A consumer electronics brand wants a small folding camera quadcopter for hobby pilots and travellers, and will have it made under contract. Its buyers carry the craft in a bag, unfold it by hand and film themselves and the landscape. Many are beginners, so it must hold its position by itself, outdoors by satellite and indoors without it. It flies in dry weather only.

The pilot uses the brand's 2.4 GHz handset and sees the picture on a phone over 5 GHz Wi-Fi. The battery comes out without tools and must not go in the wrong way up. It charges through a micro USB-B socket. Recordings go on a microSD card (11 × 15 × 1 mm) that the pilot can reach. A broken rotor blade must be replaceable with a small screwdriver.

Obstacle sensing is sold as an extra. The pilot fits and removes it by hand, and the craft must also fly without it.

| Need | Target or limit |
|---|---|
| Yearly volume | 60,000 |
| Factory cost, without handset | US$45 at most |
| Take-off mass, everything fitted | under 250 g, the registration limit |
| Folded size, blades and obstacle sensing fitted | 175 × 105 × 75 mm at most |
| Flight time on one charge | 20 min in hover, at 7.4 V and 40 W |
| Full lift | at least 1.7 times the take-off weight |
| Camera view | from level to straight down |
| Obstacle sensing | all round, 360° in the horizontal plane |
| Pull to remove the obstacle sensing | 15 N at most |
| Clearance under the camera on a hard floor, at any tilt | at least 3 mm |

---

**What 250 g and 20 minutes leave**

Twenty minutes at 40 W takes 13.3 Wh. Two 1,800 mAh lithium polymer cells in series hold 7.4 V × 1.8 Ah = 13.3 Wh and weigh 2 × 29 = 58 g, so the cells alone are about a quarter of the craft.

At 225 g each rotor lifts 56 g in hover. The reserve of 1.7 at the full 250 g asks for 106 g a rotor. Large, slow rotors save power: induced power falls as diameter grows. I take 132 mm, with motors 200 mm apart across and 172 mm along. Seen from above, the tips then pass about 3 mm from the nose.

**Fitting long arms into a 105 mm bag**

| Choice | Taken | Rejected, and why |
|---|---|---|
| Folded arms | front pair above the rear pair | Side by side at one level: two more 17.2 mm motor pods make 91 mm into 125 mm. End to end: arms of about 40 mm, and rotors of about 60 mm to clear the body, for twice the induced power |
| Cells | stacked, 15 mm high | Side by side: 27 mm wider, 118 mm folded |
| Obstacle sensing | one range sensor on a turning head | Four fixed sensors: four narrow views with gaps between, and three more modules to pay for |
| Steady picture | one tilt servo, the rest done electronically | Three-axis gimbal: two more drives and their bearings, against the US$45 |

The front rotors run 21.5 mm above the rear ones. The rear arms fold forward first, then the front arms fold rearward over them. The blades swing on their posts and lie back along the arms. Folded, the craft measures 155 × 91 × 66 mm.

**Rotors**

Full lift is estimated at 120 g a rotor at 10,800 rpm and 12 mN m. A 2,300 rpm/V motor gives 9.55 / 2,300 = 4.15 mN m per ampere, so the driver's 3 A limit gives 12.5 mN m, 4 % over without a gearbox, before the motor's own losses. Two 5 mm ball bearings carry the 2 mm shaft. Four motors draw up to 12 A and the electronics about 1 A. The battery plug is rated 15 A and the cells 18 A.

Each blade hangs on a 2.8 mm post under one M1.6 screw. The screw seats on the post, so the blade stays free.

**A hinge that does not tip or rattle**

Each arm turns on a 4 mm plastic journal, part from each shell, and one screw joins the two parts. A spring under the eye presses it up with about 16 N through a face cam.

- *Tipping:* the rear arm is the longer, at 87.4 mm. Full thrust tips its eye about a rib 6.3 mm from the pivot with 1.18 N × 81 mm = 96 mN m. The spring holds with 16 N × 6.3 mm = 101 mN m, and the arm's own weight helps a little. The margin is thin and has to be tested with the weakest springs; if an eye lifts, they must be wound longer.
- *Holding open:* the cam's ramps press the arm on its stop with 16 N × tan 33° × 4.9 mm = 51 mN m before friction. The rotor's reaction is 12 mN m. Folding by hand should take 85 to 125 mN m with friction, to be tested.

Flying nose-first into something folds the front arms back, which spares them.

**Two small drives from one servo type**

*Camera tilt.* The head weighs about 5 g. Even 10 mm off the axis it needs 0.5 mN m, against 10 rated and 20 peak. The servo rides in the head and drives it directly. The stems of two drums are the pivots, in a bracket under the nose. The axis stands 17 mm above the floor and the camera's lowest corner sweeps 13.0 mm, which leaves 4.0 mm.

*Turret pan.* The servo turns only 270°. A 24-tooth pinion on a 17-tooth wheel stretches that to 381°. Torque falls to 20 × 17/24 = 14 mN m, against 0.6 mN m for a 6 g head even 10 mm off its axis. The head's underside is at 52.5 mm and the front blades at rest lie below 50 mm, so the sensor looks over them. Its wires twist in the hollow spindle, with no slip ring.

**Materials and processes at 60,000 a year**

That volume pays for moulds, and moulding lets one piece carry bosses, journals and clips. It asks for thin walls, mostly 1.0 to 1.35 mm, and draft. Most pieces come from two-plate moulds, which keeps tooling cheap. Slides are kept for openings that cross the pull, such as the lower shell's side vents and card bay.

| Pieces | Material | Process |
|---|---|---|
| Shells, belly cover, button, arms, arm covers, battery case and lid, camera and turret housings | ABS, painted | injection moulding |
| Battery tunnel, turret base, camera bracket | black ABS | injection moulding |
| Eyes, turret face, camera eye | polycarbonate | injection moulding |
| Blades, turret spindle | nylon (PA6) | injection moulding |
| Detent cams, turret pinion | acetal | injection moulding |
| Board dampers | silicone | rubber moulding |
| Cell guard | polycarbonate film | die cutting |
| Detent springs | spring steel, zinc plated | coiling |
| Flight and lamp boards | FR4 | etching and reflow |

Motors, servos, cells, cameras, range sensor, satellite module, compass, video board, heat sink, connectors and screws are bought.

**Battery, heat and wiring**

The pack slides in from the tail and clicks. Rebates under it and rails inside the door stop it going in upside down. The lid leaves 1.5 mm over the 15 mm stack for swelling.

The video board dissipates 2 W. It has a 20 × 20 mm heat sink between slots in both side walls, which dry-weather use allows.

Three wires run through each arm, wind round its hub and leave with a loop of slack for the fold. The compass sits at the tail, 80 mm from the battery leads. At 5.4 A a single long lead would make 13.5 µT there; the two carry opposite currents, so most of that cancels. The compass is the only module that the flight board feeds with 3.3 V, so it alone has a five-way plug, which is too wide for the four-way 5 V sockets near it.

**Building and opening it**

1. Build the arms with their motors, the camera, the turret and the battery as separate groups.
2. Fit the video board, lamps, belly cover, camera and battery tunnel to the lower shell.
3. Set in springs, cams and arms, then the battery plug and flight board, and plug in the motors.
4. Plug in the top shell's satellite module, close the body, and drive six screws from below. Four of them are the arm pivots.
5. Clip in the turret, slide in the battery, and screw on the blades by hand of rotation.

The pilot can remove the battery, memory card, turret and blades. Six screws open the body for repair, which also frees the four sprung arms.

**Check against the brief**

- *Volume:* met; 60,000 in 2,000 working hours leave each plastic piece's mould 2 minutes a craft, or 30 s a shot for the blades, and such thin walls take less.
- *Cost:* not costed; parts and assembly must be priced against the US$45 before moulds are ordered. Electronic steadying, one servo type, one range sensor and simple moulds serve it.
- *Mass:* 225 g without wiring, paint, glue, the flight board's components and the memory card, which have 25 g left. To be added up, then weighed.
- *Folded size:* met, 155 × 91 × 66 mm against 175 × 105 × 75 mm.
- *Flight time:* missed in real use. 20 minutes is reached only by emptying the pack; with a fifth kept for landing it is 16 minutes. By the brief's measure, hover on one charge, it is 13.3 Wh / 40 W = 20 minutes with nothing to spare, so the hover power and the cells' capacity at 5.4 A must be measured before release for mould making. The manual must give the pilot the 16 minutes. Hovering 20 with that fifth kept takes 13.33 / 0.8 = 16.7 Wh at 40 W, and more to lift the added mass: cells of at least 2,250 mAh, about 15 g heavier and a quarter bulkier, in a larger pack. Whether the brand wants them is still to be asked.
- *Full lift:* 480 / 250 = 1.9 by estimate, but 1.8 when level, since the forward centre of mass holds the rear rotors to 104 g. That is too close to 1.7 to count as met; to be tested, above all on a low battery.
- *Camera view:* met, 0 to 90°.
- *Obstacle sensing:* met, 360°, but in one plane and one direction at a time; a full sweep at 300°/s takes 1.2 s.
- *Removal pull:* about 10 N at the clips by estimate, with the plug's friction on top; to be tested. If the plug adds over 5 N, the barbs must be lower.
- *Camera clearance:* met, 4.0 mm against 3 mm. Grass will touch the camera.
- *Position hold:* the satellite module serves outdoors and a downward camera in the belly indoors; to be tested in flight. The flight board's motion and pressure sensors aren't in the model yet.
- *Flying without obstacle sensing:* the turret unplugs whole and carries nothing else that the craft needs; to be tested in flight.
- *Handset and phone:* the 2.4 GHz receiver and the 5 GHz video board each have an aerial; their range must be measured.
- *Battery, charging, card and blades:* met by the keyed pack (upside down on the rails its top would be at 30.3 mm, under a lintel at 28.9 mm), its micro USB-B socket (reached with the pack out), the card window in the left wall and one screw a blade.

Weak spots that stay open:

- The front arms' open stop bears only 5.9 to 8.4 mm from the pivot, because it must lie within the cheek. A blow from behind is multiplied about 11 times there, and I expect it to yield at about 15 N at the motor. The stop must become thicker, or move outward in a wider cheek.
- The centre of mass is estimated 6 mm ahead of the rotors' middle, so the front motors lift 7 % more than an even share.
- The full-power torque margin is only 4 %, and the motor's own losses can use that up. The brief's 106 g a rotor becomes 114 g at the front and takes 12 × 114 / 120 = 11.4 mN m, which leaves about 10 % before those losses; the lift test must show that it is enough, or the motors need a winding with fewer rpm/V.

design.py (build123d, millimetres) builds the pieces and their assembly, and ends with product, the parts list, where each made piece names the folder of its shop programs. Part 1 of 3:

FILE: design.py
"""Folding GPS camera quadcopter. The nose points to -y; left and right are the craft's own, left at +x."""
import functools
import math
from types import SimpleNamespace as Sizes

from build123d import *

LEFT, RIGHT = 1, -1
SIDES = (LEFT, RIGHT)
WALL, THIN = 1.2, 1.1  # shells; arms and small housings
DRAFT = 1
PLAY = 0.1  # a side, between mouldings
END_PLAY = 0.15  # along a pivot
GLUE = 0.04  # bond line

# Thread-forming screws: thread, pilot hole, clearance hole, boss, head recess
BIG = Sizes(d=1.7, pilot=1.35, clear=1.9, boss=3.6, recess=3.6)
SMALL = Sizes(d=1.4, pilot=1.1, clear=1.6, boss=3.0, recess=3.0)

# Upper shell. Roof rows: y, height of the spine, the crease's x and height, four heights of the cheek from there out to ROOF_HALF
ROOF = [(-93, 33.0, 15.4, 32.6, 31.6, 29.4, 26.0, 21.0),
        (-90, 35.8, 15.3, 35.2, 34.1, 31.9, 28.6, 23.5),
        (-86, 38.9, 15.2, 38.0, 37.0, 34.8, 31.6, 26.5),
        (-82, 41.1, 15.1, 40.0, 39.7, 37.6, 34.8, 30.0),
        (-76, 43.0, 15.2, 41.8, 42.8, 42.0, 39.6, 34.5),
        (-67, 44.7, 15.7, 43.4, 45.5, 45.9, 43.4, 38.0),
        (-56, 45.8, 16.7, 44.6, 47.0, 47.7, 45.7, 40.5),
        (-44, 46.4, 18.4, 45.2, 46.8, 46.9, 45.0, 41.0),
        (-35, 46.5, 20.0, 45.4, 45.6, 44.8, 42.6, 39.0),
        (-27, 46.4, 20.6, 45.3, 44.2, 42.4, 40.0, 37.0),
        (-15, 45.9, 19.6, 44.8, 42.6, 40.2, 37.6, 35.0),
        (10, 43.5, 17.0, 42.3, 39.6, 36.9, 34.2, 31.5),
        (35, 39.6, 15.6, 38.7, 36.2, 33.7, 31.2, 28.7),
        (64, 34.5, 14.2, 34.1, 32.4, 30.7, 29.0, 27.3)]
ROOF_HALF, ROOF_WALL = 35, 1.35
NOSE_Y, TAIL_Y = -91.5, 62
NOSE_SEAM, TAIL_SEAM = 32, 17.6
SEAM_RAMP = (-20, 20)  # where the seam falls from the one to the other
SHELL_DRAFT = 2
# Plan at the nose seam: x, y, corner radius, and how much further the wall leans in for each millimetre of height
NOSE_PLAN = [(17, -89.9, 8, 0), (31.5, -77.7, 3, 0)]
WAIST_X, CHEEK_END = 21.9, -26.5
SHELL_PLAN = [*NOSE_PLAN, (33.1, -43, 20, 0), (27.3, -31, 12, 0), (WAIST_X, CHEEK_END, 1, 0), (WAIST_X, SEAM_RAMP[0], 20, 0),
              (18.7, SEAM_RAMP[1], 40, 0.05), (17.4, 54.5, 1, 0.14), (16.7, 56, 1, 0.18), (16.6, TAIL_Y - 0.4, 2.5, 0.19)]
NOSE_RADIUS = 70
ARM_SLOT = [(-64.4, 40.7), (-57.5, 42.4)]  # y where the slot under the cheek begins and steps up, and its heights
NOSE_PANEL = [(15.8, 34.0, 0.4), (16.4, 32.8, 0.4), (20, 32.6, 3), (25.3, 32.9, 1.5), (28.9, 36.9, 0.4), (21.5, 34.9, 6)]  # x, z, radius
PANEL_DEPTH = 0.12
EYE = [(18.4, -86.2, 1.2), (29.2, -76.0, 2), (28.4, -64.6, 3), (24.9, -62.3, 2.4), (21.2, -64.6, 4), (18.8, -76.0, 20)]
EYE_PROUD, EYE_FLANGE = 0.15, 0.6
EAR = [(15, 22.9, 0), (29.4, 36, 2), (29.6, 44, 10), (27.6, 51.6, 3), (15, 59, 0)]
EAR_TOP, EAR_DRAFT, EAR_EDGE = 21.5, 5, 0.7
FIN_X, FIN_WIDTH, FIN_Y, FIN_TOP = 11.6, 3.2, (55, 61), 35.9
NOSE_SCREW = (13.8, -71.5)
NOSE_BOSS_Z = 33

# Lower shell
FLOOR_Z, CHIN_Z = 7, 30
TUB_PLAN = [(16, -64.5, 5), (19.4, -47, 20), (WAIST_X, CHEEK_END - 1, 30)]
TUB_FLARE = 0.14
CHIN_PLAN = [(32.3, -57, 6), (31.6, -50.5, 4), (15, -43.5, 0)]
LOWER_EAR = [(15, 32.6, 0), (29.4, 36.6, 4), *EAR[2:]]
CHEEK_WALL_TOP = 43
CABLE_NOTCH = Sizes(half=8.5, y=(-67, -61), z=23)
BELLY_HOLE = (-9, 9, -51.5, -33)
BELLY = Sizes(half=12, y=(-59, -26), z=4.4, screws=(-55, -30), camera=-45.5, vents=(-38.6, -36.3, -34), vent=(13, 1.2))
SIDE_VENTS = Sizes(y=(-46.4, -43.4, -40.4, -37.4, -31.8, -28.8), z=(21.8, 28.6), wide=1.3)
CARD = Sizes(y=-45, mouth=13.9, slot=(14, 1.8), window=(12, 2.2), floor=1.4, bay=(-52.2, -35.8, 8.6, 19))  # microSD, 11 x 15 x 1; the bay's ends, and its heights
LATCH_HOLE, THUMB_NOTCH = (-8, 8, 36, 47.5), (-8, 8, 53, 66)
TABS = [(8, -88.7), (25, -80.3)]  # they locate the upper shell

# Arm folds
EYE_R, HUB_D, JOURNAL_D, JOURNAL_PLAY, HUB_PLAY = 5.5, 6, 4, 0.2, 0.25
EYE_WEBS, CHEEKS = (55, 115), Sizes(x=(2, 10), gap=2.6, wall=1.9)  # the root's flanks are thicker where the open stop bears
GUSSET = Sizes(at=9.2, thick=1.2, past=1.2)  # it backs the rear arm's flank at the stop, and reaches past the channel's middle
LOWER_JOURNAL = 4.9  # long enough to keep the arm upright while the spring is still free
# Ribs of the upper pivot pillars, angle: reach. They are short where the wires sweep
PILLAR_RIB, PILLAR_RIBS = 1.2, {"Front": {15: 6.3, 80: 6.3, 170: 3, 250: 3}, "Rear": {272: 6.3, 332: 6.3, 32: 6.3, 112: 3, 192: 3}}
WIRE_ARCH = Sizes(rib=("Rear", 32), span=(3.05, 4.9), high=1.8)  # the rib that bridges the folded arm's wires
JAMB = Sizes(along=(5.9, 8.4), tail=(30.7, -71), tab=(-64.6, -68))  # the front arm's open stop, and the tab behind its foot
TIE = [(27.2, -56.8, 0), (30.1, -58.5, 1), (29.6, -61, 2), (29.6, -65, 0), (33, -65, 0), (33, -58.2, 0), (28, -55.3, 0)]  # from the pillar to that stop, round the wires' sweep
BUTTRESS = Sizes(along=(4.2, 6.9), x=17.2, back=56, pocket=[(18.4, 50.1, 0.8), (26.6, 50.1, 0.8), (18.4, 55, 0.8)])  # the rear arm's
HORN = Sizes(along=(7.4, 11), tip=1.5, root=[(24.6, 53.2, 0), (26.2, 50.6, 0)], z=(7.6, 15.5))  # it carries that stop further out along the arm
DETENT = Sizes(track=(4.5, 5.3), land=76, slope=33, notch=0.85, lift=0.6, spare=0.2, gap=0.2, thick=1.7, cup=0.5, key=(2.15, 1.8), prong=3.7)
PRONG_ROOM = 0.4  # under the prongs of the bottomed cam, for the gate's stub on one of them
SPRING = Sizes(wire=0.8, outer=7.8, coils=2, free=7.7, fitted=5.1)  # 16 N as fitted, which keeps the eye seated at full thrust
SEAT = Sizes(post_d=5.9, rim=0.4, screw=5.9, wall=WALL)  # rim and screw: below the eye
WIRE_R, WIRE_D, WIRE_SLOT = 3.7, 0.8, (92, 205)  # the motor's wires wind up round the hub
WIRE_SLIT = Sizes(angle=143, wide=1.1)  # the wires are laid in through the eye's wall, with their plug on
LEAD_SLOT = (7, 3.6)  # the motor's plug passes through its seat
WIRE_ASIDE, WIRE_Z, WIRE_PITCH = 2.15, 4.5, 0.9  # where they lie in the channel, one above the other
WIRE_LOOP = Sizes(x=17.3, y=(-48.3, -37.5), deep=8)  # slack for the front arm's fold, between the flight board and the cheek's wall
SLEEVE = Sizes(at=42, long=8, wall=0.2)

# Arms, from the pivot outward and from the underside up. Beam rows: distance, half width, height
MOTOR_X, MOTOR_Y = 100, 86
FRONT = Sizes(name="Front", pivot=(26.5, -55.5), motor=(MOTOR_X, -MOTOR_Y), z=32.4, folded=83, pod=5.5, eye=(0, 7.9), ceiling=45.9,
              beam=[(0, 5, 9.6), (10.5, 6.5, 9.6), (65.5, 5.6, 7), (69.5, 5.5, 5.4), (76, 5.5, 5.4)],
              shoulder=[(10.6, -9), (6.8, 2.9), (14.3, 9)], bosses=(27, 57), bumper=20, dish=3.4, leads=210)
REAR = Sizes(name="Rear", pivot=(24, 42.8), motor=(MOTOR_X, MOTOR_Y), z=9.6, folded=-85, pod=6.8, eye=(1, 7.6), ceiling=20.3,
             beam=[(0, 4.5, 9.3), (16, 4.5, 9.3), (72.5, 3.9, 9.1), (77, 3.9, 6.7), (84, 3.9, 6.7)],
             shoulder=[(19.5, -9), (5.6, 9)], bosses=(23, 62), bumper=30, dish=3.4, leads=180)
ARMS = (FRONT, REAR)
for _arm in ARMS:
    _arm.length = math.dist(_arm.pivot, _arm.motor)
    _arm.open = math.degrees(math.atan2(_arm.motor[1] - _arm.pivot[1], _arm.motor[0] - _arm.pivot[0]))
    _arm.way = math.copysign(1, _arm.folded)
    _arm.fold = round(abs(_arm.folded - _arm.open), 1)
    _arm.foot = _arm.z + _arm.eye[0]
ARM_EDGE, ARM_DRAFT = 0.8, 1.5
ROOT_STEP = 15  # the rear arm is thinner inside this
ARM_RECESS, RECESS_DEPTH = [(10.9, -2.9, 1), (20.9, -1.5, 0.8), (20.5, 1.7, 0.8), (13, 4.2, 2), (9.4, 1.7, 1)], 1.5
POD_D, SEAT_DEPTH, POD_BLEND = 17.2, 2.3, 8
DISH_D, CUP_Z = 12.6, 2.4
LEG = Sizes(at=(1, -4), top=9, tip=5.8, lean=0.6)
FOOT_D, FOOT_WALL = 6.2, 1.7

# Motor, size 1503: heights from the underside of its base
MOTOR = Sizes(base_d=14, base=1.8, tube_d=6.2, stator_d=15, stack=(3.5, 6.5), teeth=9, poles=12, gap=0.15, magnet=0.45, spigot=0.45,
              bell_d=17, bell=(2.7, 8.4), lid=1.1, spokes=(5, 1.6), shaft_d=2, bearing=(5, 2), bearings=(1.2, 4.6), circle=9.5, holes=(60, 180, 300), notch=(3.7, 70))
POST_X, POST_D, POST_H, POST_THREAD = 4.7, 2.8, 3.6, 3.3
MOTOR_SCREW_HEAD = 3.5

# Blade rows: distance from its pivot, leading and trailing edge across, their heights, thickness
BLADE = [(1.2, 1.9, -1.9, 3.0, 1.7, 2.0), (4, 3.2, -2.9, 3.9, 1.3, 1.6), (8, 4.8, -4.3, 4.8, 0.9, 1.35), (17, 6.0, -6.5, 5.4, 0.6, 1.3),
         (27, 6.0, -7.5, 5.0, 0.6, 1.25), (39, 5.3, -7.4, 4.2, 1.0, 1.15), (51, 4.2, -5.8, 3.6, 1.6, 0.95), (58, 3.2, -3.9, 3.3, 2.1, 0.8), (61.3, 2.5, -2.3, 3.1, 2.3, 0.65)]
# The aerofoil from its round nose to its trailing edge: share of the chord, share of the thickness
AEROFOIL = [(0, 0), (0.03, 0.45), (0.12, 0.85), (0.3, 1), (0.6, 0.9), (0.85, 0.52), (1, 0)]
BLADE_EDGE, CAMBER = 0.3, 0.04
BLADE_EYE = Sizes(d=5.7, height=4.4, recess=4.1, play=0.2)
ROTOR_ANGLE = {("Front", LEFT): 54.5, ("Front", RIGHT): -55, ("Rear", LEFT): -52, ("Rear", RIGHT): 58.5}

# Micro servo, from the top of its case at the output
SERVO = Sizes(long=13, wide=6.2, high=12, nose=3, boss_d=5, boss=1.2, spline_d=3, spline=2.5, flat=1.1, screw=1.2)

# Turret
PAN_Y = -64
PLINTH = Sizes(half=11.3, y=(-81.6, -49), radius=4.5, z=39.5, band=44.1, top=48.4, top_half=9.7, top_y=(-79.7, -50.5))
NECK = Sizes(foot_d=17.2, top_d=14.6, z=50.2, collar_d=8)
HEAD = Sizes(width=21.3, height=13.9, radius=3.2, z=52.5, face=-78, seams=(-71.2, -53.6), back=-48, spigot=1.5, pad=2.7)
WINDOWS = [(2.8, 0, 9), (-5.2, -1, 3.4)]  # receiver and emitter: across, up, diameter
FACE_SUNK, FACE_THICK = 0.3, 1.1
GEAR = Sizes(module=0.4, pinion=24, wheel=17, z=(44, 46.4), backlash=0.06, angle=115)
SPINDLE = Sizes(d=5.1, top_d=4.9, bore=2.6, flat=2.15, draft=0.65, play=0.16, press=0.06, stub=(4.5, 2.1), stub_play=0.1)
PRONG = Sizes(neck=3.7, side=1.1, past=2.5, collar=1.2)  # two on the head's back lie in slots of the spindle, and lock the head on it
TURRET_SCREW = (4.6, -76)
WELL_HOLE = (-8.6, 8.6, -78.8, -51.6)
WELL_GROOVE = Sizes(half=1.6, deep=0.45)  # in the well's rear wall, it passes the stub of the plinth's gate
CLIP = Sizes(y=(-74.5, -63.5), root=-60, thick=1.2, slit=1, barb=0.5, long=3, z=36.7)  # two hold the turret in its well, until a pull of 10 N
DOCK = Sizes(plug=(4.2, 3.2), shroud=0.7, z=34.5, ear=0.8, screw=5.4)  # the turret's plug and its socket on the chin

# Camera: across, and up from its tilt axis
TILT_Y, TILT_Z = -83, 17
CAMERA = Sizes(half=10.1, low=-8.7, high=8.4, front=10, back=11.3, corner=4.3, hub_d=10.6, hub=12.6, thrust=(7, 13.1), face=1.8, recess=0.8, bevel=35)
CAMERA_PANELS = [[(-8.9, 2.7, 0.6), (5.2, 2.7, 0.5), (3.1, 7.3, 0.6), (-8.9, 7.3, 0.6)],
                 [(-8.9, -7.6, 0.6), (3.9, -7.6, 0.8), (8.1, -3.1, 0.8), (5.6, 1.6, 0.8), (-8.9, 1.6, 0.6)]]
LENS, LENS_D = (-4.4, -3), 7.7
SMALL_LENS, SMALL_LENS_D = (0, 5), 4
CAMERA_CABLE = (-8.5, 4.5, -10, -4)  # the slot in the back's lower bevel passes the flat cable's end and the servo's plug
FLAT_END = 12  # the flat cables are 6 wide between their ends
MODULE = Sizes(side=8.4, holder=3.8, board=0.8, barrel=1.3)
DRUM = Sizes(d=12.2, x=(13, 17.3), stem_d=5, stem=10.4, screw=4, seat=16.1)
CHEEK = Sizes(x=(13.1, 15.2), d=8, bore=DRUM.stem_d + 0.25)
BRACKET = Sizes(y=(-88.5, -68), bar=-76, inner=11.2, half=16.6, pin=(13.2, -78), boss=3.4)
BRACKET_SCREW = (sum(CHEEK.x) / 2, TILT_Y)

# Battery and its tunnel
PACK = Sizes(half=15, y=(-25, TAIL_Y), z=(8.4, 28.7), wall=1, rib=1.3, lead=(1, 0.6))  # lead-in under and over its nose
KEY = Sizes(x=13.7, z=10.2, rail=(50.6, 58.5), wide=1.4, play=0.2)  # rebates under the pack and rails inside the door let it in one way up only
CELL = Sizes(wide=27, thick=7.5, y=(-14.5, 60.5), tabs=8)  # the lid leaves a tenth of the stack for swelling
GUARD = Sizes(half=12.5, thick=0.5, radius=2)  # it carries the cells, shuts them off from the latch's slot, and stops the latch
TONGUE = Sizes(half=7, y=(31.5, 47), slot=1, barb=1.1, ramp=5, root=1.6, swing=4.8)
PULL_LIP = Sizes(half=7, thick=1.4, high=1.6)
SOCKET = Sizes(half=5, z=22.5, deep=5, pitch=4, blade=(0.6, 3, 4), flange=1, cheek=2.3)
CHARGER = Sizes(y=PACK.y[0] + SOCKET.deep + 0.4, half=12.5, usb=(7.6, 2.6), slot=1.15, ribs=20)
DECK = Sizes(y=(-39, 50), z=28.9, gap=0.3, end=1.4, tail=(12, 60), rib_y=46)

# Boards
BOARD = Sizes(half=16.5, y=(-50, 31), radius=2, thick=1, z=32.4, hole=4.3, holes=[(s * 13, y) for y in (-35, 9) for s in SIDES])
DAMPER = Sizes(d=5.6, flange=0.8, sleeve=3.3, squeeze=0.2, washer=5)
# 1.25 mm pitch motor sockets: the front ones stand upright, the rear ones lie and face the tail
MOTOR_SOCKET = Sizes(at={"Front": (14.1, -25), "Rear": (7, 26)}, pitch=1.25, wide=6.8, thick=4.2, deep=5, plug=(5, 3), top=6.3)
POWER_PADS = [(s * SOCKET.pitch / 2, -33.6) for s in SIDES]
AERIAL_PAD = (14.8, 1)
# 1 mm pitch sockets: ways, x, y, turn. Only the 3.3 V compass has five ways, so that its plug mates with no 5 V socket
SOCKETS = {"turret": (6, 5, -46.2, 0), "tilt": (3, -7, -46.2, 0), "lamps": (2, -13.5, -40.6, 90),
           "video": (4, 13.3, -11, 90), "gps": (4, -13.3, -13.5, 90), "compass": (5, -13.3, -4.8, 90)}
SOCKET_HEIGHT = 4.3
BUTTON = Sizes(y=-7.5, d=7, flange=9, stem=3, travel=0.25, slack=0.4, top=45.7, z=42.6, under=41.3, fork=(1.7, 3.2, 11))
SWITCH = Sizes(side=4.5, high=2.8, plunger_d=2.5, top=3.8, legs=(3.75, 1.5))  # TL3305A
GPS = Sizes(y=-29, half=10, long=14, z=39.6, patch=(18, 3.4), screw=11.7)
COMPASS = Sizes(y=54.5, side=8, frame=1.2)  # on the deck's tail, 80 mm from the battery's leads
VIDEO = Sizes(half=10.7, y=(-58, -28.5), z=14, screws=[(8, -55), (-8, -31.2)], chip=(-5.2, -44, 9.6), belly_socket=(-38.5, -35))
SINK = Sizes(at=(-1, -43), side=20, high=6, base=1.2, fins=7, pad=0.8)
LAMP = Sizes(at=(23.6, -72.5), wide=7.5, long=12, radius=2, z=34.6, thick=0.8, screw=3.2, led=-0.6, pads=-4.2, pitch=2.6)
AERIAL = Sizes(d=3, long=22, y=-84)


# ---------------------------------------------------------------- drawing aids

def tan(angle):
    return math.tan(math.radians(angle))


def polar(radius, angle, centre=(0, 0)):
    return centre[0] + radius * math.cos(math.radians(angle)), centre[1] + radius * math.sin(math.radians(angle))


def rect(x0, x1, y0, y1, radius=0):
    return [(x0, y0, radius), (x1, y0, radius), (x1, y1, radius), (x0, y1, radius)]


def flipped(corners, side=RIGHT):
    """The corners on that side of the craft."""
    return [(side * x, *rest) for x, *rest in corners][::side]


def whole(half):
    return [*half, *flipped(half)]


def outline(corners, z=0, inset=0):
    """A wire through counter-clockwise corners (x, y, radius), moved in by inset."""
    points, ends = [Vector(c[0], c[1], z) for c in corners], []
    for k, here in enumerate(points):
        come, go = (here - points[k - 1]).normalized(), (points[(k + 1) % len(points)] - here).normalized()
        turn = math.atan2(come.cross(go).Z, come.dot(go))
        inward = Vector(0, 0, 1).cross(come + go).normalized()
        here += inward * inset / math.cos(turn / 2)
        radius = corners[k][2] and max(corners[k][2] - math.copysign(1, turn) * inset, 0.2)
        reach, bulge = radius * abs(math.tan(turn / 2)), math.copysign(radius / math.cos(turn / 2) - radius, turn)
        ends.append((here - come * reach, here + inward * bulge, here + go * reach) if radius else (here,))
    edges = []
    for corner, after in zip(ends, ends[1:] + ends[:1]):
        edges += [Edge.make_three_point_arc(*corner)] * 1 if len(corner) > 1 else []
        edges.append(Edge.make_line(corner[-1], after[0]))
    return Wire(edges)


def ruled(*wires):
    return Solid.make_loft(wires, ruled=True)


def prism(corners, z0, z1, draft=DRAFT, inset=0):
    """The outline at z0, narrowing by the draft on its way up or down to z1."""
    return ruled(outline(corners, z0, inset), outline(corners, z1, inset + abs(z1 - z0) * tan(draft)))


def block(x0, x1, y0, y1, z0, z1):
    return Solid.make_box(abs(x1 - x0), abs(y1 - y0), abs(z1 - z0), Plane((min(x0, x1), min(y0, y1), min(z0, z1))))


def peg(at, d, z0, z1, draft=0.0):
    """Round, d across at z0, narrowing by the draft on its way to z1."""
    plane, high = Plane((*at, z0), x_dir=(1, 0, 0), z_dir=(0, 0, z1 - z0)), abs(z1 - z0)
    return Solid.make_cone(d / 2, d / 2 - high * tan(draft), high, plane) if draft else Solid.make_cylinder(d / 2, high, plane)


def boss(at, d, tip, root):
    return peg(at, d, tip, root, -0.8)


def rib(corners, tip, root):
    return prism(corners, tip, root, -0.6)


def turned(profile, at=(0, 0)):
    """A profile of (radius, z) revolved about the upright through at."""
    return Pos(*at) * Solid.revolve(Face(Wire.make_polygon([(r, 0, z) for r, z in profile])), 360, Axis.Z)


def across(corners, x0, x1):
    """A side view (y, z) drawn from x0 to x1."""
    return Solid.extrude(Face(Wire.make_polygon([(x0, y, z) for y, z in corners])), (x1 - x0, 0, 0))


def flatted(d, flat, z0, z1, draft=0.0):
    """A peg with one flat toward -y."""
    return peg((0, 0), d, z0, z1, draft) - prism(rect(-d, d, -d, -flat), z0, z1, -draft)


def both(*solids):
    return [copy for solid in solids for copy in (solid, solid.mirror(Plane.YZ))]


def cut(*solids):
    add(list(solids), mode=Mode.SUBTRACT)


def eased(rows, count):
    """Rows at even steps of their first column, on curves through the given ones that never overshoot."""
    rates = [[(v - u) / (b[0] - a[0]) for u, v in zip(a, b)] for a, b in zip(rows, rows[1:])]
    slopes = [rates[0], *([2 * p * q / (p + q) if p * q > 0 else 0 for p, q in zip(a, b)] for a, b in zip(rates, rates[1:])), rates[-1]]
    out = []
    for i in range(count):
        s = rows[0][0] + (rows[-1][0] - rows[0][0]) * i / (count - 1)
        k = max(j for j in range(len(rows) - 1) if rows[j][0] <= s)
        h = rows[k + 1][0] - rows[k][0]
        t = (s - rows[k][0]) / h
        out.append([(1 + 2 * t) * (1 - t) ** 2 * a + t * (1 - t) ** 2 * h * p + t * t * (3 - 2 * t) * b + t * t * (t - 1) * h * q
                    for a, b, p, q in zip(rows[k], rows[k + 1], slopes[k], slopes[k + 1])])
    return out


def curve(points):
    return Edge.make_spline([Vector(p) for p in points], parameters=list(range(len(points))))


def on_arm(arm, along, aside, angle=None):
    """Where a point of the left arm lies in plan, with the arm open or at that angle."""
    angle = arm.open if angle is None else angle
    return polar(aside, angle + 90, polar(along, angle, arm.pivot))


# ---------------------------------------------------------------- body

@functools.cache
def roof(drop=0.0):
    """All that lies under the spine and the cheeks."""
    if drop:
        return roof().translate((0, 0, -drop))
    sections = []
    for y, spine, crease, *heights in eased(ROOF, 44):
        cheek = [(crease + (ROOF_HALF - crease) * k / 4, y, z) for k, z in enumerate(heights)]
        other, foot = flipped(cheek), [(ROOF_HALF, y, 5), (-ROOF_HALF, y, 5)]
        sections.append(Wire([curve(other), curve([other[-1], (0, y, spine), cheek[0]]), curve(cheek),
                              *Wire.make_polygon([cheek[-1], *foot, other[0]], close=False).edges()]))
    return Solid.make_loft(sections)


@functools.cache
def shell_walls(inset=0.0):
    """All that lies within the upper shell's sides."""
    return ruled(*[outline([(0, NOSE_Y, NOSE_RADIUS), *whole([(x - lean * (z - NOSE_SEAM), y, r) for x, y, r, lean in SHELL_PLAN])],
                           z, inset + (z - NOSE_SEAM) * tan(SHELL_DRAFT)) for z in (12, 52)])


def under_seam(lift=0.0):
    return across([(-140, -30), (110, -30), (110, TAIL_SEAM + lift), (SEAM_RAMP[1], TAIL_SEAM + lift), (SEAM_RAMP[0], NOSE_SEAM + lift), (-140, NOSE_SEAM + lift)], -80, 80)


def arm_slots():
    (y0, z0), (y1, z1) = ARM_SLOT
    return both(across([(y0 - 0.3, NOSE_SEAM - 2), (CHEEK_END + 0.6, NOSE_SEAM - 2), (CHEEK_END + 0.3, z1), (y1, z1), (y1 - 1.5, z0), (y0, z0)], WAIST_X - 3, 45))


def battery_door(z0, z1):
    """The notch in the tail, from its floor or lintel at z0 to z1, just beyond the seam."""
    half = PACK.half + 0.2
    return prism(rect(-half, half, TAIL_Y - 4, TAIL_Y + 6), z0, z1, -0.6)


def door_lead():
    """The bevel on the door's lintel."""
    y = TAIL_Y - 0.9
    return across([(y - 0.5, DECK.z - 0.5), (y + 1.5, DECK.z - 0.5), (y + 1.5, DECK.z + 1.5)], -PACK.half, PACK.half)


def plinth_plan(grow=0.0):
    return rect(-PLINTH.half - grow, PLINTH.half + grow, PLINTH.y[0] - grow, PLINTH.y[1] + grow, PLINTH.radius + grow)


def ears(inset=0.0):
    wires = [outline(EAR, z, inset + (z - TAIL_SEAM) * tan(EAR_DRAFT) + edge) for z, edge in
             ([(TAIL_SEAM - 1, 0), (EAR_TOP - inset, 0)] if inset else [(TAIL_SEAM - 1, 0), (EAR_TOP - EAR_EDGE, 0), (EAR_TOP, EAR_EDGE)])]
    return both(ruled(*wires))


def journal_split(arm):
    """Where the two shells' journals meet."""
    return arm.foot + LOWER_JOURNAL


def half_width(arm, along):
    (x0, w0, _), (x1, w1, _) = next(rows for rows in zip(arm.beam, arm.beam[1:]) if along <= rows[1][0])
    return w0 + (w1 - w0) * (along - x0) / (x1 - x0)


def flank(arm, folded, along, z, off=0.0):
    """A corner against the left arm's flank at height z, on the side that meets the folded or the open stop."""
    aside = half_width(arm, along) - (z - arm.z) * tan(ARM_DRAFT) + off + 0.01
    return *on_arm(arm, along, aside * (arm.way if folded else -arm.way), arm.folded if folded else arm.open), 0


def bumper(arm, z, depth):
    """Where the folded arm lies on the side wall."""
    return [flank(arm, True, arm.bumper + way * 1.2, z, off) for way, off in ((-1, 0), (1, 0), (1, depth), (-1, depth))][::int(arm.way)]


JAMB_NOSE, JAMB_SIDE = (flank(FRONT, False, along, NOSE_SEAM) for along in JAMB.along)


def hung_features():
    """What hangs from the roof: the turret's well, bosses, the front arms' open stops and the pivots' ribbed pillars."""
    middle = [rib(plinth_plan(PLAY + ROOF_WALL), PLINTH.z - THIN, 50), boss((0, BUTTON.y), BUTTON.flange + 0.4, BUTTON.z + BUTTON.slack, 50),
              *[boss((0, GPS.y + way * GPS.screw), SMALL.boss, GPS.z + 0.8, 50) for way in (1, -1)]]
    left = [boss(NOSE_SCREW, BIG.boss, NOSE_BOSS_Z, 50), rib(rect(8.8, 10.2, DECK.rib_y - 2.5, DECK.rib_y + 2.5), DECK.z + THIN, 50)]
    left.append(prism([(*JAMB_NOSE[:2], 0.3), (*JAMB.tail, 0), (JAMB_SIDE[0], JAMB.tail[1], 0), JAMB_SIDE], NOSE_SEAM, 50, -ARM_DRAFT))
    left.append(rib(TIE, FRONT.z + FRONT.eye[1] + 0.01, 50))
    for arm in ARMS:
        top = arm.z + arm.eye[1] + 0.01
        left.append(boss(arm.pivot, JOURNAL_D, top, 50))
        for angle, reach in PILLAR_RIBS[arm.name].items():
            web = rib(rect(1, reach, -PILLAR_RIB / 2, PILLAR_RIB / 2), top, 50)
            if (arm.name, angle) == WIRE_ARCH.rib:
                web -= prism(rect(*WIRE_ARCH.span, -2, 2), top - 0.1, top + WIRE_ARCH.high, 2)
            left.append(Pos(*arm.pivot) * Rot(0, 0, angle) * web)
    return [*[feature & mid_wall() for feature in middle], *both(*[feature & mid_wall() for feature in left])]


@functools.cache
def mid_wall():
    """All that lies within the middle of the upper shell's wall."""
    return (roof(ROOF_WALL / 2) & shell_walls(WALL / 2)) + ears(WALL / 2)


@functools.cache
def make_upper_shell():
    with BuildPart() as shell:
        add(roof() & shell_walls())
        add([*ears(), *both(prism(rect(FIN_X - FIN_WIDTH / 2, FIN_X + FIN_WIDTH / 2, *FIN_Y, 1), FIN_TOP, FIN_TOP - 2, -14))])
        cut((roof(ROOF_WALL) & shell_walls(WALL)) + ears(WALL))
        skin = block(-40, 40, NOSE_Y - 2, NOSE_PLAN[1][1], NOSE_SEAM, 40) - shell_walls(PANEL_DEPTH)
        cut(under_seam(), *arm_slots(), battery_door(DECK.z, TAIL_SEAM - 1), door_lead(), *[skin & panel for panel in both(Plane.XZ * prism(NOSE_PANEL, 70, 95, 0))])
        # Bosses, journals and their holes
        add(hung_features())
        for arm in ARMS:
            r, tip, root = JOURNAL_D / 2, journal_split(arm), arm.z + arm.eye[1] + 0.01
            add(both(turned([(0, tip), (r - 0.3, tip), (r - 0.04, tip + 0.3), (r, root), (0, root)], arm.pivot)))
        cut(*both(*[peg(arm.pivot, BIG.pilot + 0.06, journal_split(arm), arm.ceiling, 0.6) for arm in ARMS],
                  peg(NOSE_SCREW, BIG.pilot, NOSE_BOSS_Z, NOSE_BOSS_Z + 8.4)),
            *[peg((0, GPS.y + way * GPS.screw), SMALL.pilot, GPS.z, GPS.z + 5.2) for way in (1, -1)], prism(rect(*WELL_HOLE, 1), PLINTH.z + 1, PLINTH.z - 2, 0))
        cut(turret_well(), button_hole(), *both(eye_outline()))
    return shell.part


def eye_outline(inset=0.0):
    return prism(EYE, 30, 52, 0.7, inset - 0.15)


def turret_well():
    groove = rect(-WELL_GROOVE.half, WELL_GROOVE.half, PAN_Y, PLINTH.y[1] + PLAY + WELL_GROOVE.deep, 0.3)
    return prism(plinth_plan(PLAY), PLINTH.z, 50, -0.6) + prism(groove, PLINTH.z, 50, -0.6)


def button_hole():
    return peg((0, BUTTON.y), BUTTON.d + 3 * PLAY, BUTTON.z + BUTTON.slack, 50, -0.6)


@functools.cache
def make_eye(side=LEFT):
    with BuildPart() as eye:
        add((eye_outline(PLAY) & roof(-EYE_PROUD)) - roof(ROOF_WALL + 0.6))
        add((eye_outline(-EYE_FLANGE) & roof(ROOF_WALL + 2 * GLUE)) - roof(ROOF_WALL + 1.8))
        cut(eye_outline(PLAY + THIN) & roof(ROOF_WALL + 0.2))
        if side == RIGHT:
            mirror(about=Plane.YZ, mode=Mode.REPLACE)
    return eye.part


def tub(inset=0.0):
    """The lower shell's flared body, bevelled along the belly."""
    def level(z, edge=0.0):
        drop = NOSE_SEAM - z
        tail = TAIL_Y + 0.1 + drop * TUB_FLARE - (TAIL_SEAM - z) * tan(DRAFT)
        return outline(whole([*TUB_PLAN, (WAIST_X, tail, 2.5 + drop * TUB_FLARE)]), z, inset + drop * TUB_FLARE + edge)
    return ruled(level(FLOOR_Z + inset, 0.8 - inset / 2), level(FLOOR_Z + 0.8 + inset * 0.6), level(NOSE_SEAM + bool(inset)))


def chin(inset=0.0):
    plan = [(0, NOSE_Y, NOSE_RADIUS), *whole([*[corner[:3] for corner in NOSE_PLAN], *CHIN_PLAN])]
    if inset:
        return prism(plan, NOSE_SEAM + 1, CHIN_Z + inset, DRAFT, inset)
    return ruled(outline(plan, CHIN_Z, 0.9), outline(plan, CHIN_Z + 1.1, 0.05), outline(plan, NOSE_SEAM))


def lower_ears(inset=0.0):
    return both(prism(LOWER_EAR, TAIL_SEAM + inset, FLOOR_Z + inset, 1.5, inset))


def rear_arm_slots():
    """From the open stop round to where the folded arm lies along the side."""
    half, (x, y) = REAR.beam[0][1] + 0.3, REAR.pivot
    sweep = [(x - EYE_R - 1.2, y - 9.3, 0), (45, y - 20, 0), (*on_arm(REAR, 20, half), 0), (*on_arm(REAR, -3, half), 0), (x - EYE_R - 1.2, y, 0)]
    return both(prism(sweep, REAR.foot - SEAT.rim, TAIL_SEAM + 1, -0.6))


def cable_notch():
    return prism(rect(-CABLE_NOTCH.half, CABLE_NOTCH.half, *CABLE_NOTCH.y, 1), CABLE_NOTCH.z, NOSE_SEAM + 1, -DRAFT)


def sideways(y0, y1, z0, z1, x, radius):
    """An opening in the left side wall, from x outward."""
    return Plane.YZ * prism(rect(y0, y1, z0, z1, radius), x, 30, -DRAFT)


def side_vents():
    return [sideways(y - SIDE_VENTS.wide / 2, y + SIDE_VENTS.wide / 2, *SIDE_VENTS.z, PACK.half + 1.5, 0.5) for y in SIDE_VENTS.y]


CARD_WALL, CARD_Z = CARD.mouth + 2 * PLAY, VIDEO.z + 1 + CARD.slot[1] / 2


def card_opening():
    """A bay for the finger, and in its floor the window before the video board's card slot."""
    wide, thick = CARD.window
    return [sideways(*CARD.bay, CARD_WALL + CARD.floor, 1.5),
            sideways(CARD.y - wide / 2, CARD.y + wide / 2, CARD_Z - thick / 2, CARD_Z + thick / 2, CARD_WALL - 0.5, 0.4)]


def horn_plan():
    near, far, back = (flank(REAR, False, along, REAR.foot, off - 0.03) for along, off in ((HORN.along[0], 0), (HORN.along[1], 0), (HORN.along[1], HORN.tip)))
    return [near, (*far[:2], 0.3), (*back[:2], 0.8), *HORN.root]


def horn(grow=0.0):
    return prism(horn_plan(), HORN.z[1], HORN.z[0], 0.55, -grow)


# Depths under the arm's eye
CAM_SEAT = DETENT.gap + DETENT.thick - DETENT.cup
CAM_FLOOR = DETENT.gap + DETENT.thick + DETENT.lift + DETENT.spare
SPRING_FLOOR = CAM_SEAT + SPRING.fitted


def cam_angle(arm):
    """The middle of a land lies halfway along the lobes' way."""
    return (arm.open + arm.folded) / 2 + 60


def thirds(solid, start=0.0):
    return [solid.rotate(Axis.Z, start + angle) for angle in (0, 120, 240)]


def seat(arm, wall=0.0):
    """The room of the cam and its spring under the left pivot; with a wall, the cup round it."""
    cam, coil = DETENT.track[1] + 0.15 + wall, SPRING.outer / 2 + 0.2 + wall
    profile = [(0, -SPRING_FLOOR - wall), (coil - wall / 2, -SPRING_FLOOR - wall), (coil, -SPRING_FLOOR - wall / 2)][:2 + bool(wall)]
    profile += [(coil + 0.05, -CAM_FLOOR - wall), (cam, -CAM_FLOOR - wall), (cam + 0.05, -SEAT.rim if wall else 0), (0, -SEAT.rim if wall else 0)]
    return Pos(0, 0, arm.foot) * turned(profile, arm.pivot)


def pivot_post(arm):
    """It guides the spring, keys the cam and carries the lower journal."""
    top, post, journal, (inner, wide) = journal_split(arm) - arm.foot, SEAT.post_d / 2, JOURNAL_D / 2, DETENT.key
    body = turned([(0, -SPRING_FLOOR), (post + 0.03, -SPRING_FLOOR), (post - 0.03, -HUB_PLAY), (journal, -HUB_PLAY), (journal - 0.06, top - 0.3), (journal - 0.3, top), (0, top)])
    groove = prism(rect(inner - 0.05, post + 1, -wide / 2 - 0.05, wide / 2 + 0.05), DETENT.thick - DETENT.prong - CAM_FLOOR - PRONG_ROOM, -HUB_PLAY, -0.55)
    return Pos(*arm.pivot, arm.foot) * body.cut(*thirds(groove, cam_angle(arm)))


SLEEVE_TOP = BOARD.z + BOARD.thick + DAMPER.flange - DAMPER.squeeze


def board_sleeve(at, root):
    """It passes through a damper, so that the board's screw seats on it."""
    return peg(at, DAMPER.sleeve, root, SLEEVE_TOP, 0.55)


def board_pilot(at, bottom):
    return peg(at, BIG.pilot + 0.06, SLEEVE_TOP, bottom, 0.55)


@functools.cache
def make_lower_shell():
    floor, tray = FLOOR_Z + WALL, CHIN_Z + WALL
    with BuildPart() as shell:
        add([tub(), chin(), *lower_ears(), *both(prism(bumper(REAR, 21, 3.4), 21, 14.5, ARM_DRAFT))])
        cut(tub(WALL), chin(WALL))
        cut(*lower_ears(WALL))
        add(under_seam(), mode=Mode.INTERSECT)
        cut(*rear_arm_slots(), cable_notch(), battery_door(floor, TAIL_SEAM + 1))
        (x0, y0, _), (x1, y1, _) = TUB_PLAN[1:]
        add(both(rib([(x0 - WALL, y0 + 1, 0.3), (x0 - 0.05, y0 + 1, 0.3), (x1 - 0.2, y1 + 1, 0.3), (x1 - 0.15 - WALL, y1 + 1, 0.3)], CHEEK_WALL_TOP - 0.8, NOSE_SEAM - 1)))
        # The arms' stops, and the ribs that back them
        add(both(prism(bumper(FRONT, FRONT.z, 3.2), NOSE_SEAM, FRONT.z + FRONT.eye[1], 0.6)))
        (x, y), beside, rear = BOARD.holes[0], PACK.half + 1.7, flank(REAR, True, REAR.bumper, REAR.z)[1]
        add(both(*[rib(rect(inner, WAIST_X, at - WALL / 2, at + WALL / 2), top, floor - 0.3) & tub(WALL / 2)
                   for inner, at, top in ((x + 1.5, y, DECK.z), (beside, y, NOSE_SEAM), (beside, rear, TAIL_SEAM + 1.5))]))
        near, far = (flank(REAR, False, along, REAR.foot, 0.07) for along in BUTTRESS.along)
        add(both(rib([(BUTTRESS.x, near[1], 0), near, far, (far[0], BUTTRESS.back, 0), (BUTTRESS.x, BUTTRESS.back, 0)], TAIL_SEAM - 0.3, floor - 0.3) & lower_ears(WALL / 2)[0]))
        add(both(horn()))
        cut(*both(prism(BUTTRESS.pocket, TAIL_SEAM, floor, 0.6)))
        lean = (JAMB.tail[0] - JAMB_NOSE[0]) / (JAMB.tail[1] - JAMB_NOSE[1])
        (xa, ya), (xb, yb) = ((JAMB_NOSE[0] + lean * (y - JAMB_NOSE[1]) - PLAY, y) for y in JAMB.tab)
        add(both(rib([(xa - 2, ya, 0), (xb - 2, yb, 0), (xb, yb, 0), (xa, ya, 0)], NOSE_SEAM + 1.6, tray - 0.3), block(xa - 1, JAMB.tail[0] + 0.5, ya - 0.3, yb + 0.3, tray - 0.3, NOSE_SEAM)))
        add(rib(rect(-12, 12, PACK.y[0] - DECK.end - WALL - 0.2, PACK.y[0] - DECK.end, 0.4), floor + 2.5, floor - 0.3))
        add(both(rib(rect(KEY.x + KEY.play, KEY.x + KEY.play + KEY.wide, *KEY.rail), KEY.z - KEY.play, floor - 0.3)))
        add(rib(rect(CARD_WALL, WAIST_X, CARD.bay[0] - WALL, CARD.bay[1] + WALL), CARD.bay[3] + WALL, floor - 0.3) & tub(WALL / 2))
        cut(*both(*side_vents()), *card_opening())
        for arm in ARMS:
            add(both(seat(arm, SEAT.wall)))
            cut(*both(seat(arm)))
            add(both(pivot_post(arm)))
            cut(*both(peg(arm.pivot, BIG.clear, journal_split(arm), arm.foot - SEAT.screw, -0.55), peg(arm.pivot, BIG.recess, arm.foot - SEAT.screw, 0, -0.55)))
        add(both(*[boss(at, 1.6, NOSE_SEAM + 1.2, tray - 0.3) for at in TABS], boss(NOSE_SCREW, BIG.boss + 0.4, NOSE_BOSS_Z, tray - 0.3)))
        cut(*both(peg(NOSE_SCREW, BIG.clear, CHIN_Z, NOSE_BOSS_Z), peg(BRACKET.pin, 1.6 + PLAY, CHIN_Z, tray), peg(BRACKET_SCREW, SMALL.clear, CHIN_Z, tray)))
        x, y = LAMP.at
        add(both(boss((x, y + LAMP.screw), SMALL.boss, LAMP.z, tray - 0.3), rib(rect(x - 2.5, x + 2.5, y - 1.6, y - 0.4), LAMP.z, tray - 0.3)))
        cut(*both(peg((x, y + LAMP.screw), SMALL.pilot, LAMP.z, tray - 0.3)))
        add(both(boss((DOCK.screw, TURRET_SCREW[1]), SMALL.boss, DOCK.z, tray - 0.3)))
        cut(*both(peg((DOCK.screw, TURRET_SCREW[1]), SMALL.pilot, DOCK.z, tray - 0.4)))
        for at in BOARD.holes[:2]:
            add([boss(at, BIG.boss + 0.1, DECK.z, floor - 0.3), board_sleeve(at, DECK.z)])
            cut(board_pilot(at, DECK.z - 2.5), peg(at, 2.1, FLOOR_Z, DECK.z - 7.2, 0.8))
        for at, top in [*[(at, VIDEO.z) for at in VIDEO.screws], *[((0, y), floor + 3.5) for y in BELLY.screws]]:
            add(boss(at, SMALL.boss, top, floor - 0.3))
            cut(peg(at, SMALL.pilot, top, floor if top == VIDEO.z else FLOOR_Z))
        cut(*[prism(rect(*hole, radius), FLOOR_Z - 1, floor + 1, 0) for hole, radius in ((BELLY_HOLE, 2), (LATCH_HOLE, 1), (THUMB_NOTCH, 3))])
    return shell.part


def belly_plan():
    return rect(-BELLY.half, BELLY.half, *BELLY.y, 4)


def module_seat(at, z0, z1):
    """A frame round a camera module's square holder."""
    half = MODULE.side / 2 + PLAY
    square = rect(at[0] - half, at[0] + half, at[1] - half, at[1] + half)
    return prism(square, z0, z1, 0, -WALL) - prism(square, z0, z1, 0)


@functools.cache
def make_belly_cover():
    inner = BELLY.z + THIN
    with BuildPart() as cover:
        add(prism(belly_plan(), FLOOR_Z, BELLY.z, 20))
        cut(prism(belly_plan(), FLOOR_Z, inner, 20, THIN + 0.1))
        add(module_seat((0, BELLY.camera), inner, inner + 2.5))
        with BuildSketch(Plane.XY.offset(inner)):
            with Locations(*[(0, y) for y in BELLY.screws]):
                Circle(SMALL.recess / 2 + 0.9)
        extrude(amount=FLOOR_Z - inner)
        with Locations(*[Pos(0, y, BELLY.z) * Rot(180, 0, 0) for y in BELLY.screws]):
            CounterBoreHole(SMALL.clear / 2, SMALL.recess / 2, 1.4)
        with BuildSketch(Plane.XY.offset(BELLY.z)):
            with Locations(*[(0, y) for y in BELLY.vents]):
                SlotOverall(*BELLY.vent)
            with Locations(*[(s * 7.4, BELLY.camera) for s in SIDES]):
                SlotOverall(8, BELLY.vent[1], rotation=90)
            with Locations((0, BELLY.camera)):
                Circle(LENS_D / 2 + PLAY)
        extrude(amount=THIN, mode=Mode.SUBTRACT)
    return cover.part


def tunnel(grow=0.0):
    """The room that the battery slides into, open at the tail."""
    half = PACK.half + DECK.gap - 0.1 + grow
    return prism(rect(-half, half, PACK.y[0] - grow, DECK.y[1] + 5), DECK.z + grow, FLOOR_Z + WALL - (not grow), -0.55)


def plug_notch():
    """The battery's plug drops in from above, with its flange in a groove that holds it both ways."""
    y, half = PACK.y[0], SOCKET.half + GLUE
    plans = rect(-half, half, DECK.y[0] - 1, y + SOCKET.blade[2] + 0.4), rect(-half - SOCKET.flange, half + SOCKET.flange, y - DECK.end - SOCKET.flange - 2 * GLUE, y - DECK.end)
    return [prism(plan, SOCKET.z - GLUE, DECK.z + 3, -0.6) for plan in plans]


@functools.cache
def make_battery_tunnel():
    top, half, y, (tail, tip) = DECK.z + THIN, PACK.half + DECK.gap + 0.9, PACK.y[0], DECK.tail
    with BuildPart() as deck:
        add(tunnel(1) & prism(rect(-30, 30, y - 0.9, DECK.y[1] + 0.2), FLOOR_Z, 40, 0.55))
        add(prism(rect(-half, half, y - DECK.end, y), DECK.z, FLOOR_Z + WALL, 0.55))
        add([prism(rect(-half, half, *DECK.y, 0), DECK.z, top, 0), prism(rect(-tail, tail, DECK.y[1] - 2, tip, 1.5), DECK.z, top, 0)])
        add(both(prism(rect(SOCKET.half - 0.2, SOCKET.half + SOCKET.cheek, y - DECK.end - SOCKET.cheek, y - 1), DECK.z, SOCKET.z - WALL, 0.6)))
        cut(tunnel(), *plug_notch())
        square = rect(-COMPASS.side / 2, COMPASS.side / 2, COMPASS.y - COMPASS.side / 2, COMPASS.y + COMPASS.side / 2)
        add(prism(square, top, top + COMPASS.frame, 0, -THIN) - prism(square, top, top + COMPASS.frame, 0, -PLAY))
        add([boss(at, DAMPER.d, BOARD.z - DAMPER.flange, top) for at in BOARD.holes[:2]])
        cut(*[peg(at, DAMPER.sleeve + 2 * PLAY, DECK.z, BOARD.z, 0.55) for at in BOARD.holes[:2]])
        for at in BOARD.holes[2:]:
            add([boss(at, DAMPER.d - 0.6, BOARD.z - DAMPER.flange, top), board_sleeve(at, BOARD.z - DAMPER.flange)])
            cut(board_pilot(at, DECK.z))
    return deck.part


@functools.cache
def make_damper():
    top = DAMPER.flange + BOARD.thick
    with BuildPart() as damper:
        add(turned([(DAMPER.sleeve / 2, 0), (DAMPER.d / 2, 0), (DAMPER.d / 2, DAMPER.flange), (BOARD.hole / 2, DAMPER.flange), (BOARD.hole / 2, top),
                    (DAMPER.d / 2 - 0.2, top), (DAMPER.d / 2 - 0.2, top + DAMPER.flange), (DAMPER.sleeve / 2, top + DAMPER.flange)]))
    return damper.part


@functools.cache
def make_button():
    tip = BOARD.z + BOARD.thick + SWITCH.top
    with BuildPart() as button:
        add(turned([(0, tip), (BUTTON.stem / 2 - 0.4, tip), (BUTTON.stem / 2 - 0.25, BUTTON.top - THIN), (BUTTON.d / 2 - 1.2, BUTTON.top - THIN),
                    (BUTTON.d / 2 - 1.1, BUTTON.under), (BUTTON.flange / 2, BUTTON.under), (BUTTON.flange / 2, BUTTON.z), (BUTTON.d / 2, BUTTON.z),
                    (BUTTON.d / 2 - 0.05, BUTTON.top - 0.3), (BUTTON.d / 2 - 0.35, BUTTON.top), (0, BUTTON.top)]))
        # A fork lies over the satellite module, which keeps the button in the upper shell
        inner, outer, reach = BUTTON.fork
        add(both(prism(rect(inner, outer, -reach, -BUTTON.d / 2 + 0.8, 0.3), BUTTON.under, BUTTON.z, 0),
                 prism(rect(inner, outer, -reach, GPS.y + GPS.long - BUTTON.y, 0.3), BUTTON.under, GPS.z + 0.9 + BUTTON.travel, 0)))
    return button.part


# ---------------------------------------------------------------- battery

def pack_plan():
    return rect(-PACK.half, PACK.half, *PACK.y, 2)


LID_Z = PACK.z[1] - PACK.wall
GUARD_Z = PACK.z[0] + PACK.wall + PACK.rib
CELL_Z = GUARD_Z + GUARD.thick


def socket_notch():
    """The socket drops in from above, with its flange in a groove that holds it both ways."""
    y, half = PACK.y[0] + PACK.wall, SOCKET.half + SOCKET.flange + GLUE
    plans = rect(-SOCKET.half, SOCKET.half, y - 3, y + SOCKET.cheek + 0.5), rect(-half, half, y + 0.05, y + SOCKET.flange + 0.05 + 2 * GLUE)
    return [prism(plan, SOCKET.z, LID_Z + 1, -0.6) for plan in plans]


def nose_bevel(z, size):
    """The lead-in along the pack's nose at height z; a negative size lies below z."""
    y, way = PACK.y[0] + (LID_Z - z) * tan(0.55) * (size > 0), math.copysign(1, size)
    return across([(y - 1, z - way), (y + abs(size) + 1, z - way), (y - 1, z + size + way)], -PACK.half - 1, PACK.half + 1)


def pack_reliefs():
    return [*both(prism(rect(KEY.x, PACK.half + 2, PACK.y[0] - 1, KEY.rail[1] + 0.8), KEY.z, PACK.z[0] - 1, -DRAFT)), nose_bevel(PACK.z[0], PACK.lead[0])]

@functools.cache
def make_battery_case():
    floor, (root, tip), y, well = PACK.z[0] + PACK.wall, TONGUE.y, PACK.y[0] + PACK.wall, TONGUE.half + TONGUE.slot + 1
    with BuildPart() as case:
        add(prism(pack_plan(), LID_Z, PACK.z[0], 0.55))
        cut(prism(pack_plan(), LID_Z, floor, 0.55, PACK.wall))
        # Ledges behind the rebates and the bevel, the socket's cheeks, the charging board's slots and the cells' stops
        within = prism(pack_plan(), LID_Z, PACK.z[0], 0.55, PACK.wall / 2)
        add([solid & within for solid in (*both(rib(rect(KEY.x - PACK.wall, PACK.half, *PACK.y), KEY.z + PACK.wall, floor - 0.3)),
                                          across([(y - 0.3, floor - 0.3), (y + 1.1, floor - 0.3), (y - 0.3, floor + 1.1)], -KEY.x, KEY.x))])
        add(both(rib(rect(SOCKET.half + 0.1, SOCKET.half + SOCKET.cheek, y - 0.4, y + SOCKET.cheek), LID_Z, floor),
                 *[rib(rect(CHARGER.half - 1.2, PACK.half - 0.6, at, at + 1), CHARGER.ribs, floor) for at in (CHARGER.y - CHARGER.slot / 2 - 1, CHARGER.y + CHARGER.slot / 2)],
                 rib(rect(10, PACK.half - 0.6, CELL.y[0] - 1.2, CELL.y[0] - 0.2), LID_Z - 9, floor)))
        cut(*socket_notch())
        cut(*pack_reliefs())
        # Ribs under the guard make a closed well for the latch
        add([*both(block(well, well + 1, CELL.y[0] + 1, PACK.y[1] - 0.5, floor, GUARD_Z)), block(-0.5, 0.5, CELL.y[0] + 1, root - 4, floor, GUARD_Z),
             *[block(-well, well, at, at + 1, floor, GUARD_Z) for at in (root - 4, tip + TONGUE.slot + 1)]])
        with BuildSketch(Plane.XY.offset(PACK.z[0])):
            with Locations((0, root)):
                Rectangle(2 * (TONGUE.half + TONGUE.slot), tip - root + TONGUE.slot, align=(Align.CENTER, Align.MIN))
                Rectangle(2 * TONGUE.half, tip - root, align=(Align.CENTER, Align.MIN), mode=Mode.SUBTRACT)
        extrude(amount=PACK.wall, mode=Mode.SUBTRACT)
        low, high = PACK.z[0] - TONGUE.barb, PACK.z[0] + TONGUE.root
        add(across([(tip - TONGUE.ramp - 1, PACK.z[0]), (tip - 1, low), (tip, low), (tip, PACK.z[0])], -TONGUE.half, TONGUE.half))
        add(across([(root - 3, floor), (tip, floor), (root, high), (root - 3, high)], -TONGUE.half, TONGUE.half))
        end = PACK.y[1] - (LID_Z - PACK.z[0]) * tan(0.55)
        add(prism(rect(-PULL_LIP.half, PULL_LIP.half, end - PULL_LIP.thick, end, 0.4), PACK.z[0], PACK.z[0] - PULL_LIP.high, 2))
    return case.part


def guard_plan():
    return rect(-GUARD.half, GUARD.half, *CELL.y, GUARD.radius)


def make_cell_guard():
    with BuildPart() as guard:
        add(prism(guard_plan(), 0, GUARD.thick, 0))
    return guard.part


@functools.cache
def make_battery_lid():
    with BuildPart() as lid:
        add(prism(pack_plan(), LID_Z, PACK.z[1], 3))
        cut(nose_bevel(PACK.z[1], -PACK.lead[1]))
        add(both(block(PACK.half - PACK.wall - 1.1, PACK.half - PACK.wall - PLAY, PACK.y[0] + PACK.wall + 0.6, CELL.y[0] - 0.5, LID_Z - 1.2, LID_Z)))
        with BuildSketch(Plane.XY.offset(LID_Z)):
            with Locations((0, CHARGER.y + 0.4 + CHARGER.usb[1] / 2)):
                RectangleRounded(CHARGER.usb[0] + 0.4, CHARGER.usb[1] + 0.4, 0.5)  # micro USB B
        extrude(amount=PACK.wall, mode=Mode.SUBTRACT)
    return lid.part


# ---------------------------------------------------------------- arms and rotors

def beam(rows, inset=0.0, low=0.0):
    """The arm's beam through its rows; with an inset, the channel inside it."""
    def section(x, half, high):
        foot, head = half - inset - low * tan(ARM_DRAFT), half - inset - (high - inset) * tan(ARM_DRAFT)
        edge = 0.3 if inset else ARM_EDGE
        return Plane.YZ * outline([(-foot, low, 0), (foot, low, 0), (head, high - inset, edge), (-head, high - inset, edge)], x)
    return ruled(*[section(*row) for row in rows])


def seat_z(arm):
    return arm.pod - SEAT_DEPTH


def motor_holes(arm):
    """The first lies inside the front leg."""
    return [polar(MOTOR.circle / 2, arm.leads + angle, (arm.length, 0)) for angle in MOTOR.holes]


def lead_start(arm):
    """How far aside of the arm's middle the wires leave the motor."""
    return polar(4.2, arm.leads)[1]


def cups(arm):
    """The motor's screws that also hold the cover."""
    return motor_holes(arm)[arm is FRONT:]


def root_cut(arm, grow=0.0):
    """The step down from the beam to the eye."""
    return prism([(-12, -9, 0), *[(x, y, 0) for x, y in arm.shoulder], (-12, 9, 0)], arm.eye[1] - grow, 12, -8, -grow)


def under_root(arm):
    return Rot(0, 0, -90) * across([(-12, -2), (ROOT_STEP + 2, -2), (ROOT_STEP + 1, 0), (ROOT_STEP, arm.eye[0]), (-12, arm.eye[0])], -12, 12)


def pod_blends(arm):
    """The beam's flanks sweep out into the pod."""
    _, half, high = arm.beam[-1]
    reach = POD_D / 2 + POD_BLEND
    x, y = arm.length - math.sqrt(reach ** 2 - (half + POD_BLEND) ** 2), half + POD_BLEND
    web = prism([(x, 0, 0), (arm.length, 0, 0), (x, y, 0)], 0, high - ARM_EDGE / 2, 0) - peg((x, y), 2 * POD_BLEND + 0.1, -1, high, -ARM_DRAFT)
    web -= block(x - 1, x + 0.8, -1, y, -1, high)
    return [web, web.mirror(Plane.XZ)]


def wire_slit(arm):
    return prism(rect(WIRE_R, EYE_R + 1, -WIRE_SLIT.wide / 2, WIRE_SLIT.wide / 2), arm.eye[1], -1, -0.6).rotate(Axis.Z, -arm.way * WIRE_SLIT.angle)


def arm_room(arm, wall=THIN):
    """The channel, the ring round the hub and the hollow under the motor's seat: all open downward."""
    pod = (arm.length, 0)
    channel = beam(arm.beam, wall, -1) & block(0, arm.length - POD_D / 2 + 4 - wall, -9, 9, -1, 12)
    channel -= root_cut(arm, wall)
    if arm is FRONT:
        channel -= prism(ARM_RECESS, arm.beam[0][2] - RECESS_DEPTH - wall, 12, -12, 0.5 - wall)
    if wall == THIN:
        (x0, x1), way = CHEEKS.x, int(arm.way)
        cheeks = [rib([(x0, side * CHEEKS.gap, 0), (x1, side * inner, 0), (x1, side * 9, 0), (x0, side * 9, 0)][::side], -1.5, 12)
                  for side, inner in ((way, half_width(arm, x1) - CHEEKS.wall), (-way, CHEEKS.gap))]
        channel -= [*cheeks, rib(rect(arm.bumper - 0.6, arm.bumper + 0.6, *(-way, way * 9)[::way]), THIN + PLAY, 12)]
    return channel + [peg((0, 0), 2 * (EYE_R - wall) + 0.06, -1, arm.eye[1] - wall, 0.7), peg(pod, POD_D - 2 * wall + 0.04, -1, seat_z(arm) - wall, 0.7)]


def ramp(depth):
    """How far round the detent's ramps run, in degrees, for that depth."""
    return math.degrees(depth / tan(DETENT.slope) / (sum(DETENT.track) / 2))


def cam_tooth(half, depth, inner, outer):
    """A lobe or notch toward +x that hangs from z = 0: half its angle at the tip, and its two radii."""
    levels = [outline([(*polar(r, way * spread), 0) for r, way in ((3, -1), (8, -1), (8, 1), (3, 1))], z) for z, spread in ((-depth, half), (0, half + ramp(depth)))]
    return ruled(*levels) & turned([(inner, -2), (outer, -2), (outer, 1), (inner, 1)])


@functools.cache
def make_arm(name="Front", side=LEFT):
    arm = FRONT if name == "Front" else REAR
    pod, top = (arm.length, 0), arm.beam[0][2]
    with BuildPart() as part:
        add([beam(arm.beam), peg((0, 0), 2 * EYE_R + 0.04, 0, arm.eye[1], 0.7)])
        add(turned([(0, 0), (POD_D / 2, 0), (POD_D / 2 - 0.1, arm.pod - 0.3), (POD_D / 2 - 0.35, arm.pod), (0, arm.pod)], pod))
        add(pod_blends(arm))
        cut(root_cut(arm), peg(pod, MOTOR.base_d + 0.6, seat_z(arm), 12, -DRAFT))
        if arm is FRONT:
            cut(prism(ARM_RECESS, top, top - RECESS_DEPTH, 15))
        # Inside
        cut(arm_room(arm))
        add(boss((0, 0), HUB_D, 0, arm.eye[1] - 0.5))
        for x in arm.bosses:
            ceiling = top + (arm.beam[2][2] - top) * (x - arm.beam[1][0]) / (arm.beam[2][0] - arm.beam[1][0]) - THIN
            add(boss((x, 0), SMALL.boss, CUP_Z, ceiling + 0.4))
            cut(peg((x, 0), SMALL.pilot + 0.04, CUP_Z, ceiling, 0.7))
        add([rib(rect(2, EYE_R - 0.7, -0.5, 0.5), 0, arm.eye[1] - 0.5).rotate(Axis.Z, arm.way * a) for a in EYE_WEBS])
        if arm is REAR:
            add(rib(rect(GUSSET.at - GUSSET.thick / 2, GUSSET.at + GUSSET.thick / 2, -GUSSET.past, CHEEKS.gap + 0.5), 0, arm.eye[1] - 0.5))
        grip, aside = WIRE_D / 2 + SLEEVE.wall + GLUE, -arm.way * WIRE_ASIDE
        add((rib(rect(SLEEVE.at - 0.5, SLEEVE.at + 0.5, -9, 9), WIRE_Z - 1.7, 12) & beam(arm.beam, THIN / 2))
            - prism(rect(SLEEVE.at - 1, SLEEVE.at + 1, aside - grip, aside + grip), WIRE_Z + WIRE_PITCH + grip, 0, -0.6))
        if arm.eye[0]:
            cut(under_root(arm))
        bore = (JOURNAL_D + JOURNAL_PLAY) / 2
        cut(turned([(0, -1), (bore + 0.02, -1), (bore - 0.05, sum(arm.eye) / 2), (bore, arm.eye[1] - 0.3), (bore + 0.3, arm.eye[1]), (0, arm.eye[1])]))
        cut(*[peg(at, 1.8, 0, arm.pod) for at in motor_holes(arm)], peg(pod, 4, 0, arm.pod))
        cut(prism(rect(arm.length - 7, arm.length - MOTOR.notch[0], lead_start(arm) - 1.5, lead_start(arm) + 1.5, 0.4), 0, seat_z(arm), 0))
        cut(Pos(*pod) * Rot(0, 0, arm.leads) * prism(rect(0, LEAD_SLOT[0], -LEAD_SLOT[1] / 2, LEAD_SLOT[1] / 2, 1), seat_z(arm) - THIN, seat_z(arm), 0))
        lobe = cam_tooth((arm.fold - DETENT.land) / 2 - ramp(DETENT.lift) - 0.1, DETENT.lift + DETENT.gap, *DETENT.track)
        add(thirds(Pos(0, 0, arm.eye[0]) * lobe, 60))
        with BuildSketch(Plane.XY.offset(arm.eye[1])):
            SlotArc(Edge.make_three_point_arc(*[polar(WIRE_R, -arm.way * a) for a in (WIRE_SLOT[0], 150, WIRE_SLOT[1])]), WIRE_D + 0.3)
        extrude(amount=-THIN - 0.2, mode=Mode.SUBTRACT)
        cut(wire_slit(arm))
        if side == RIGHT:
            mirror(about=Plane.XZ, mode=Mode.REPLACE)
    return part.part


def leg(arm, inset=0.0):
    """The front leg, or the rear foot; with an inset, its hollow."""
    low, high = inset - arm.z, 2 if inset else 0
    (x, y), top, tip, lean = (LEG.at, LEG.top, LEG.tip, LEG.lean) if arm is FRONT else ((0, 0), FOOT_D + 0.8, FOOT_D, 0)
    levels = [(low, tip - 2 * inset - 0.8, lean), (low + 0.5, tip - 2 * inset, lean), (high, top - 2 * inset, 0)]
    return ruled(*[Wire.make_circle(d / 2, Plane((arm.length + x, y + shift, z))) for z, d, shift in levels])


COVER_D = POD_D - 2 * (THIN + PLAY) - 0.1
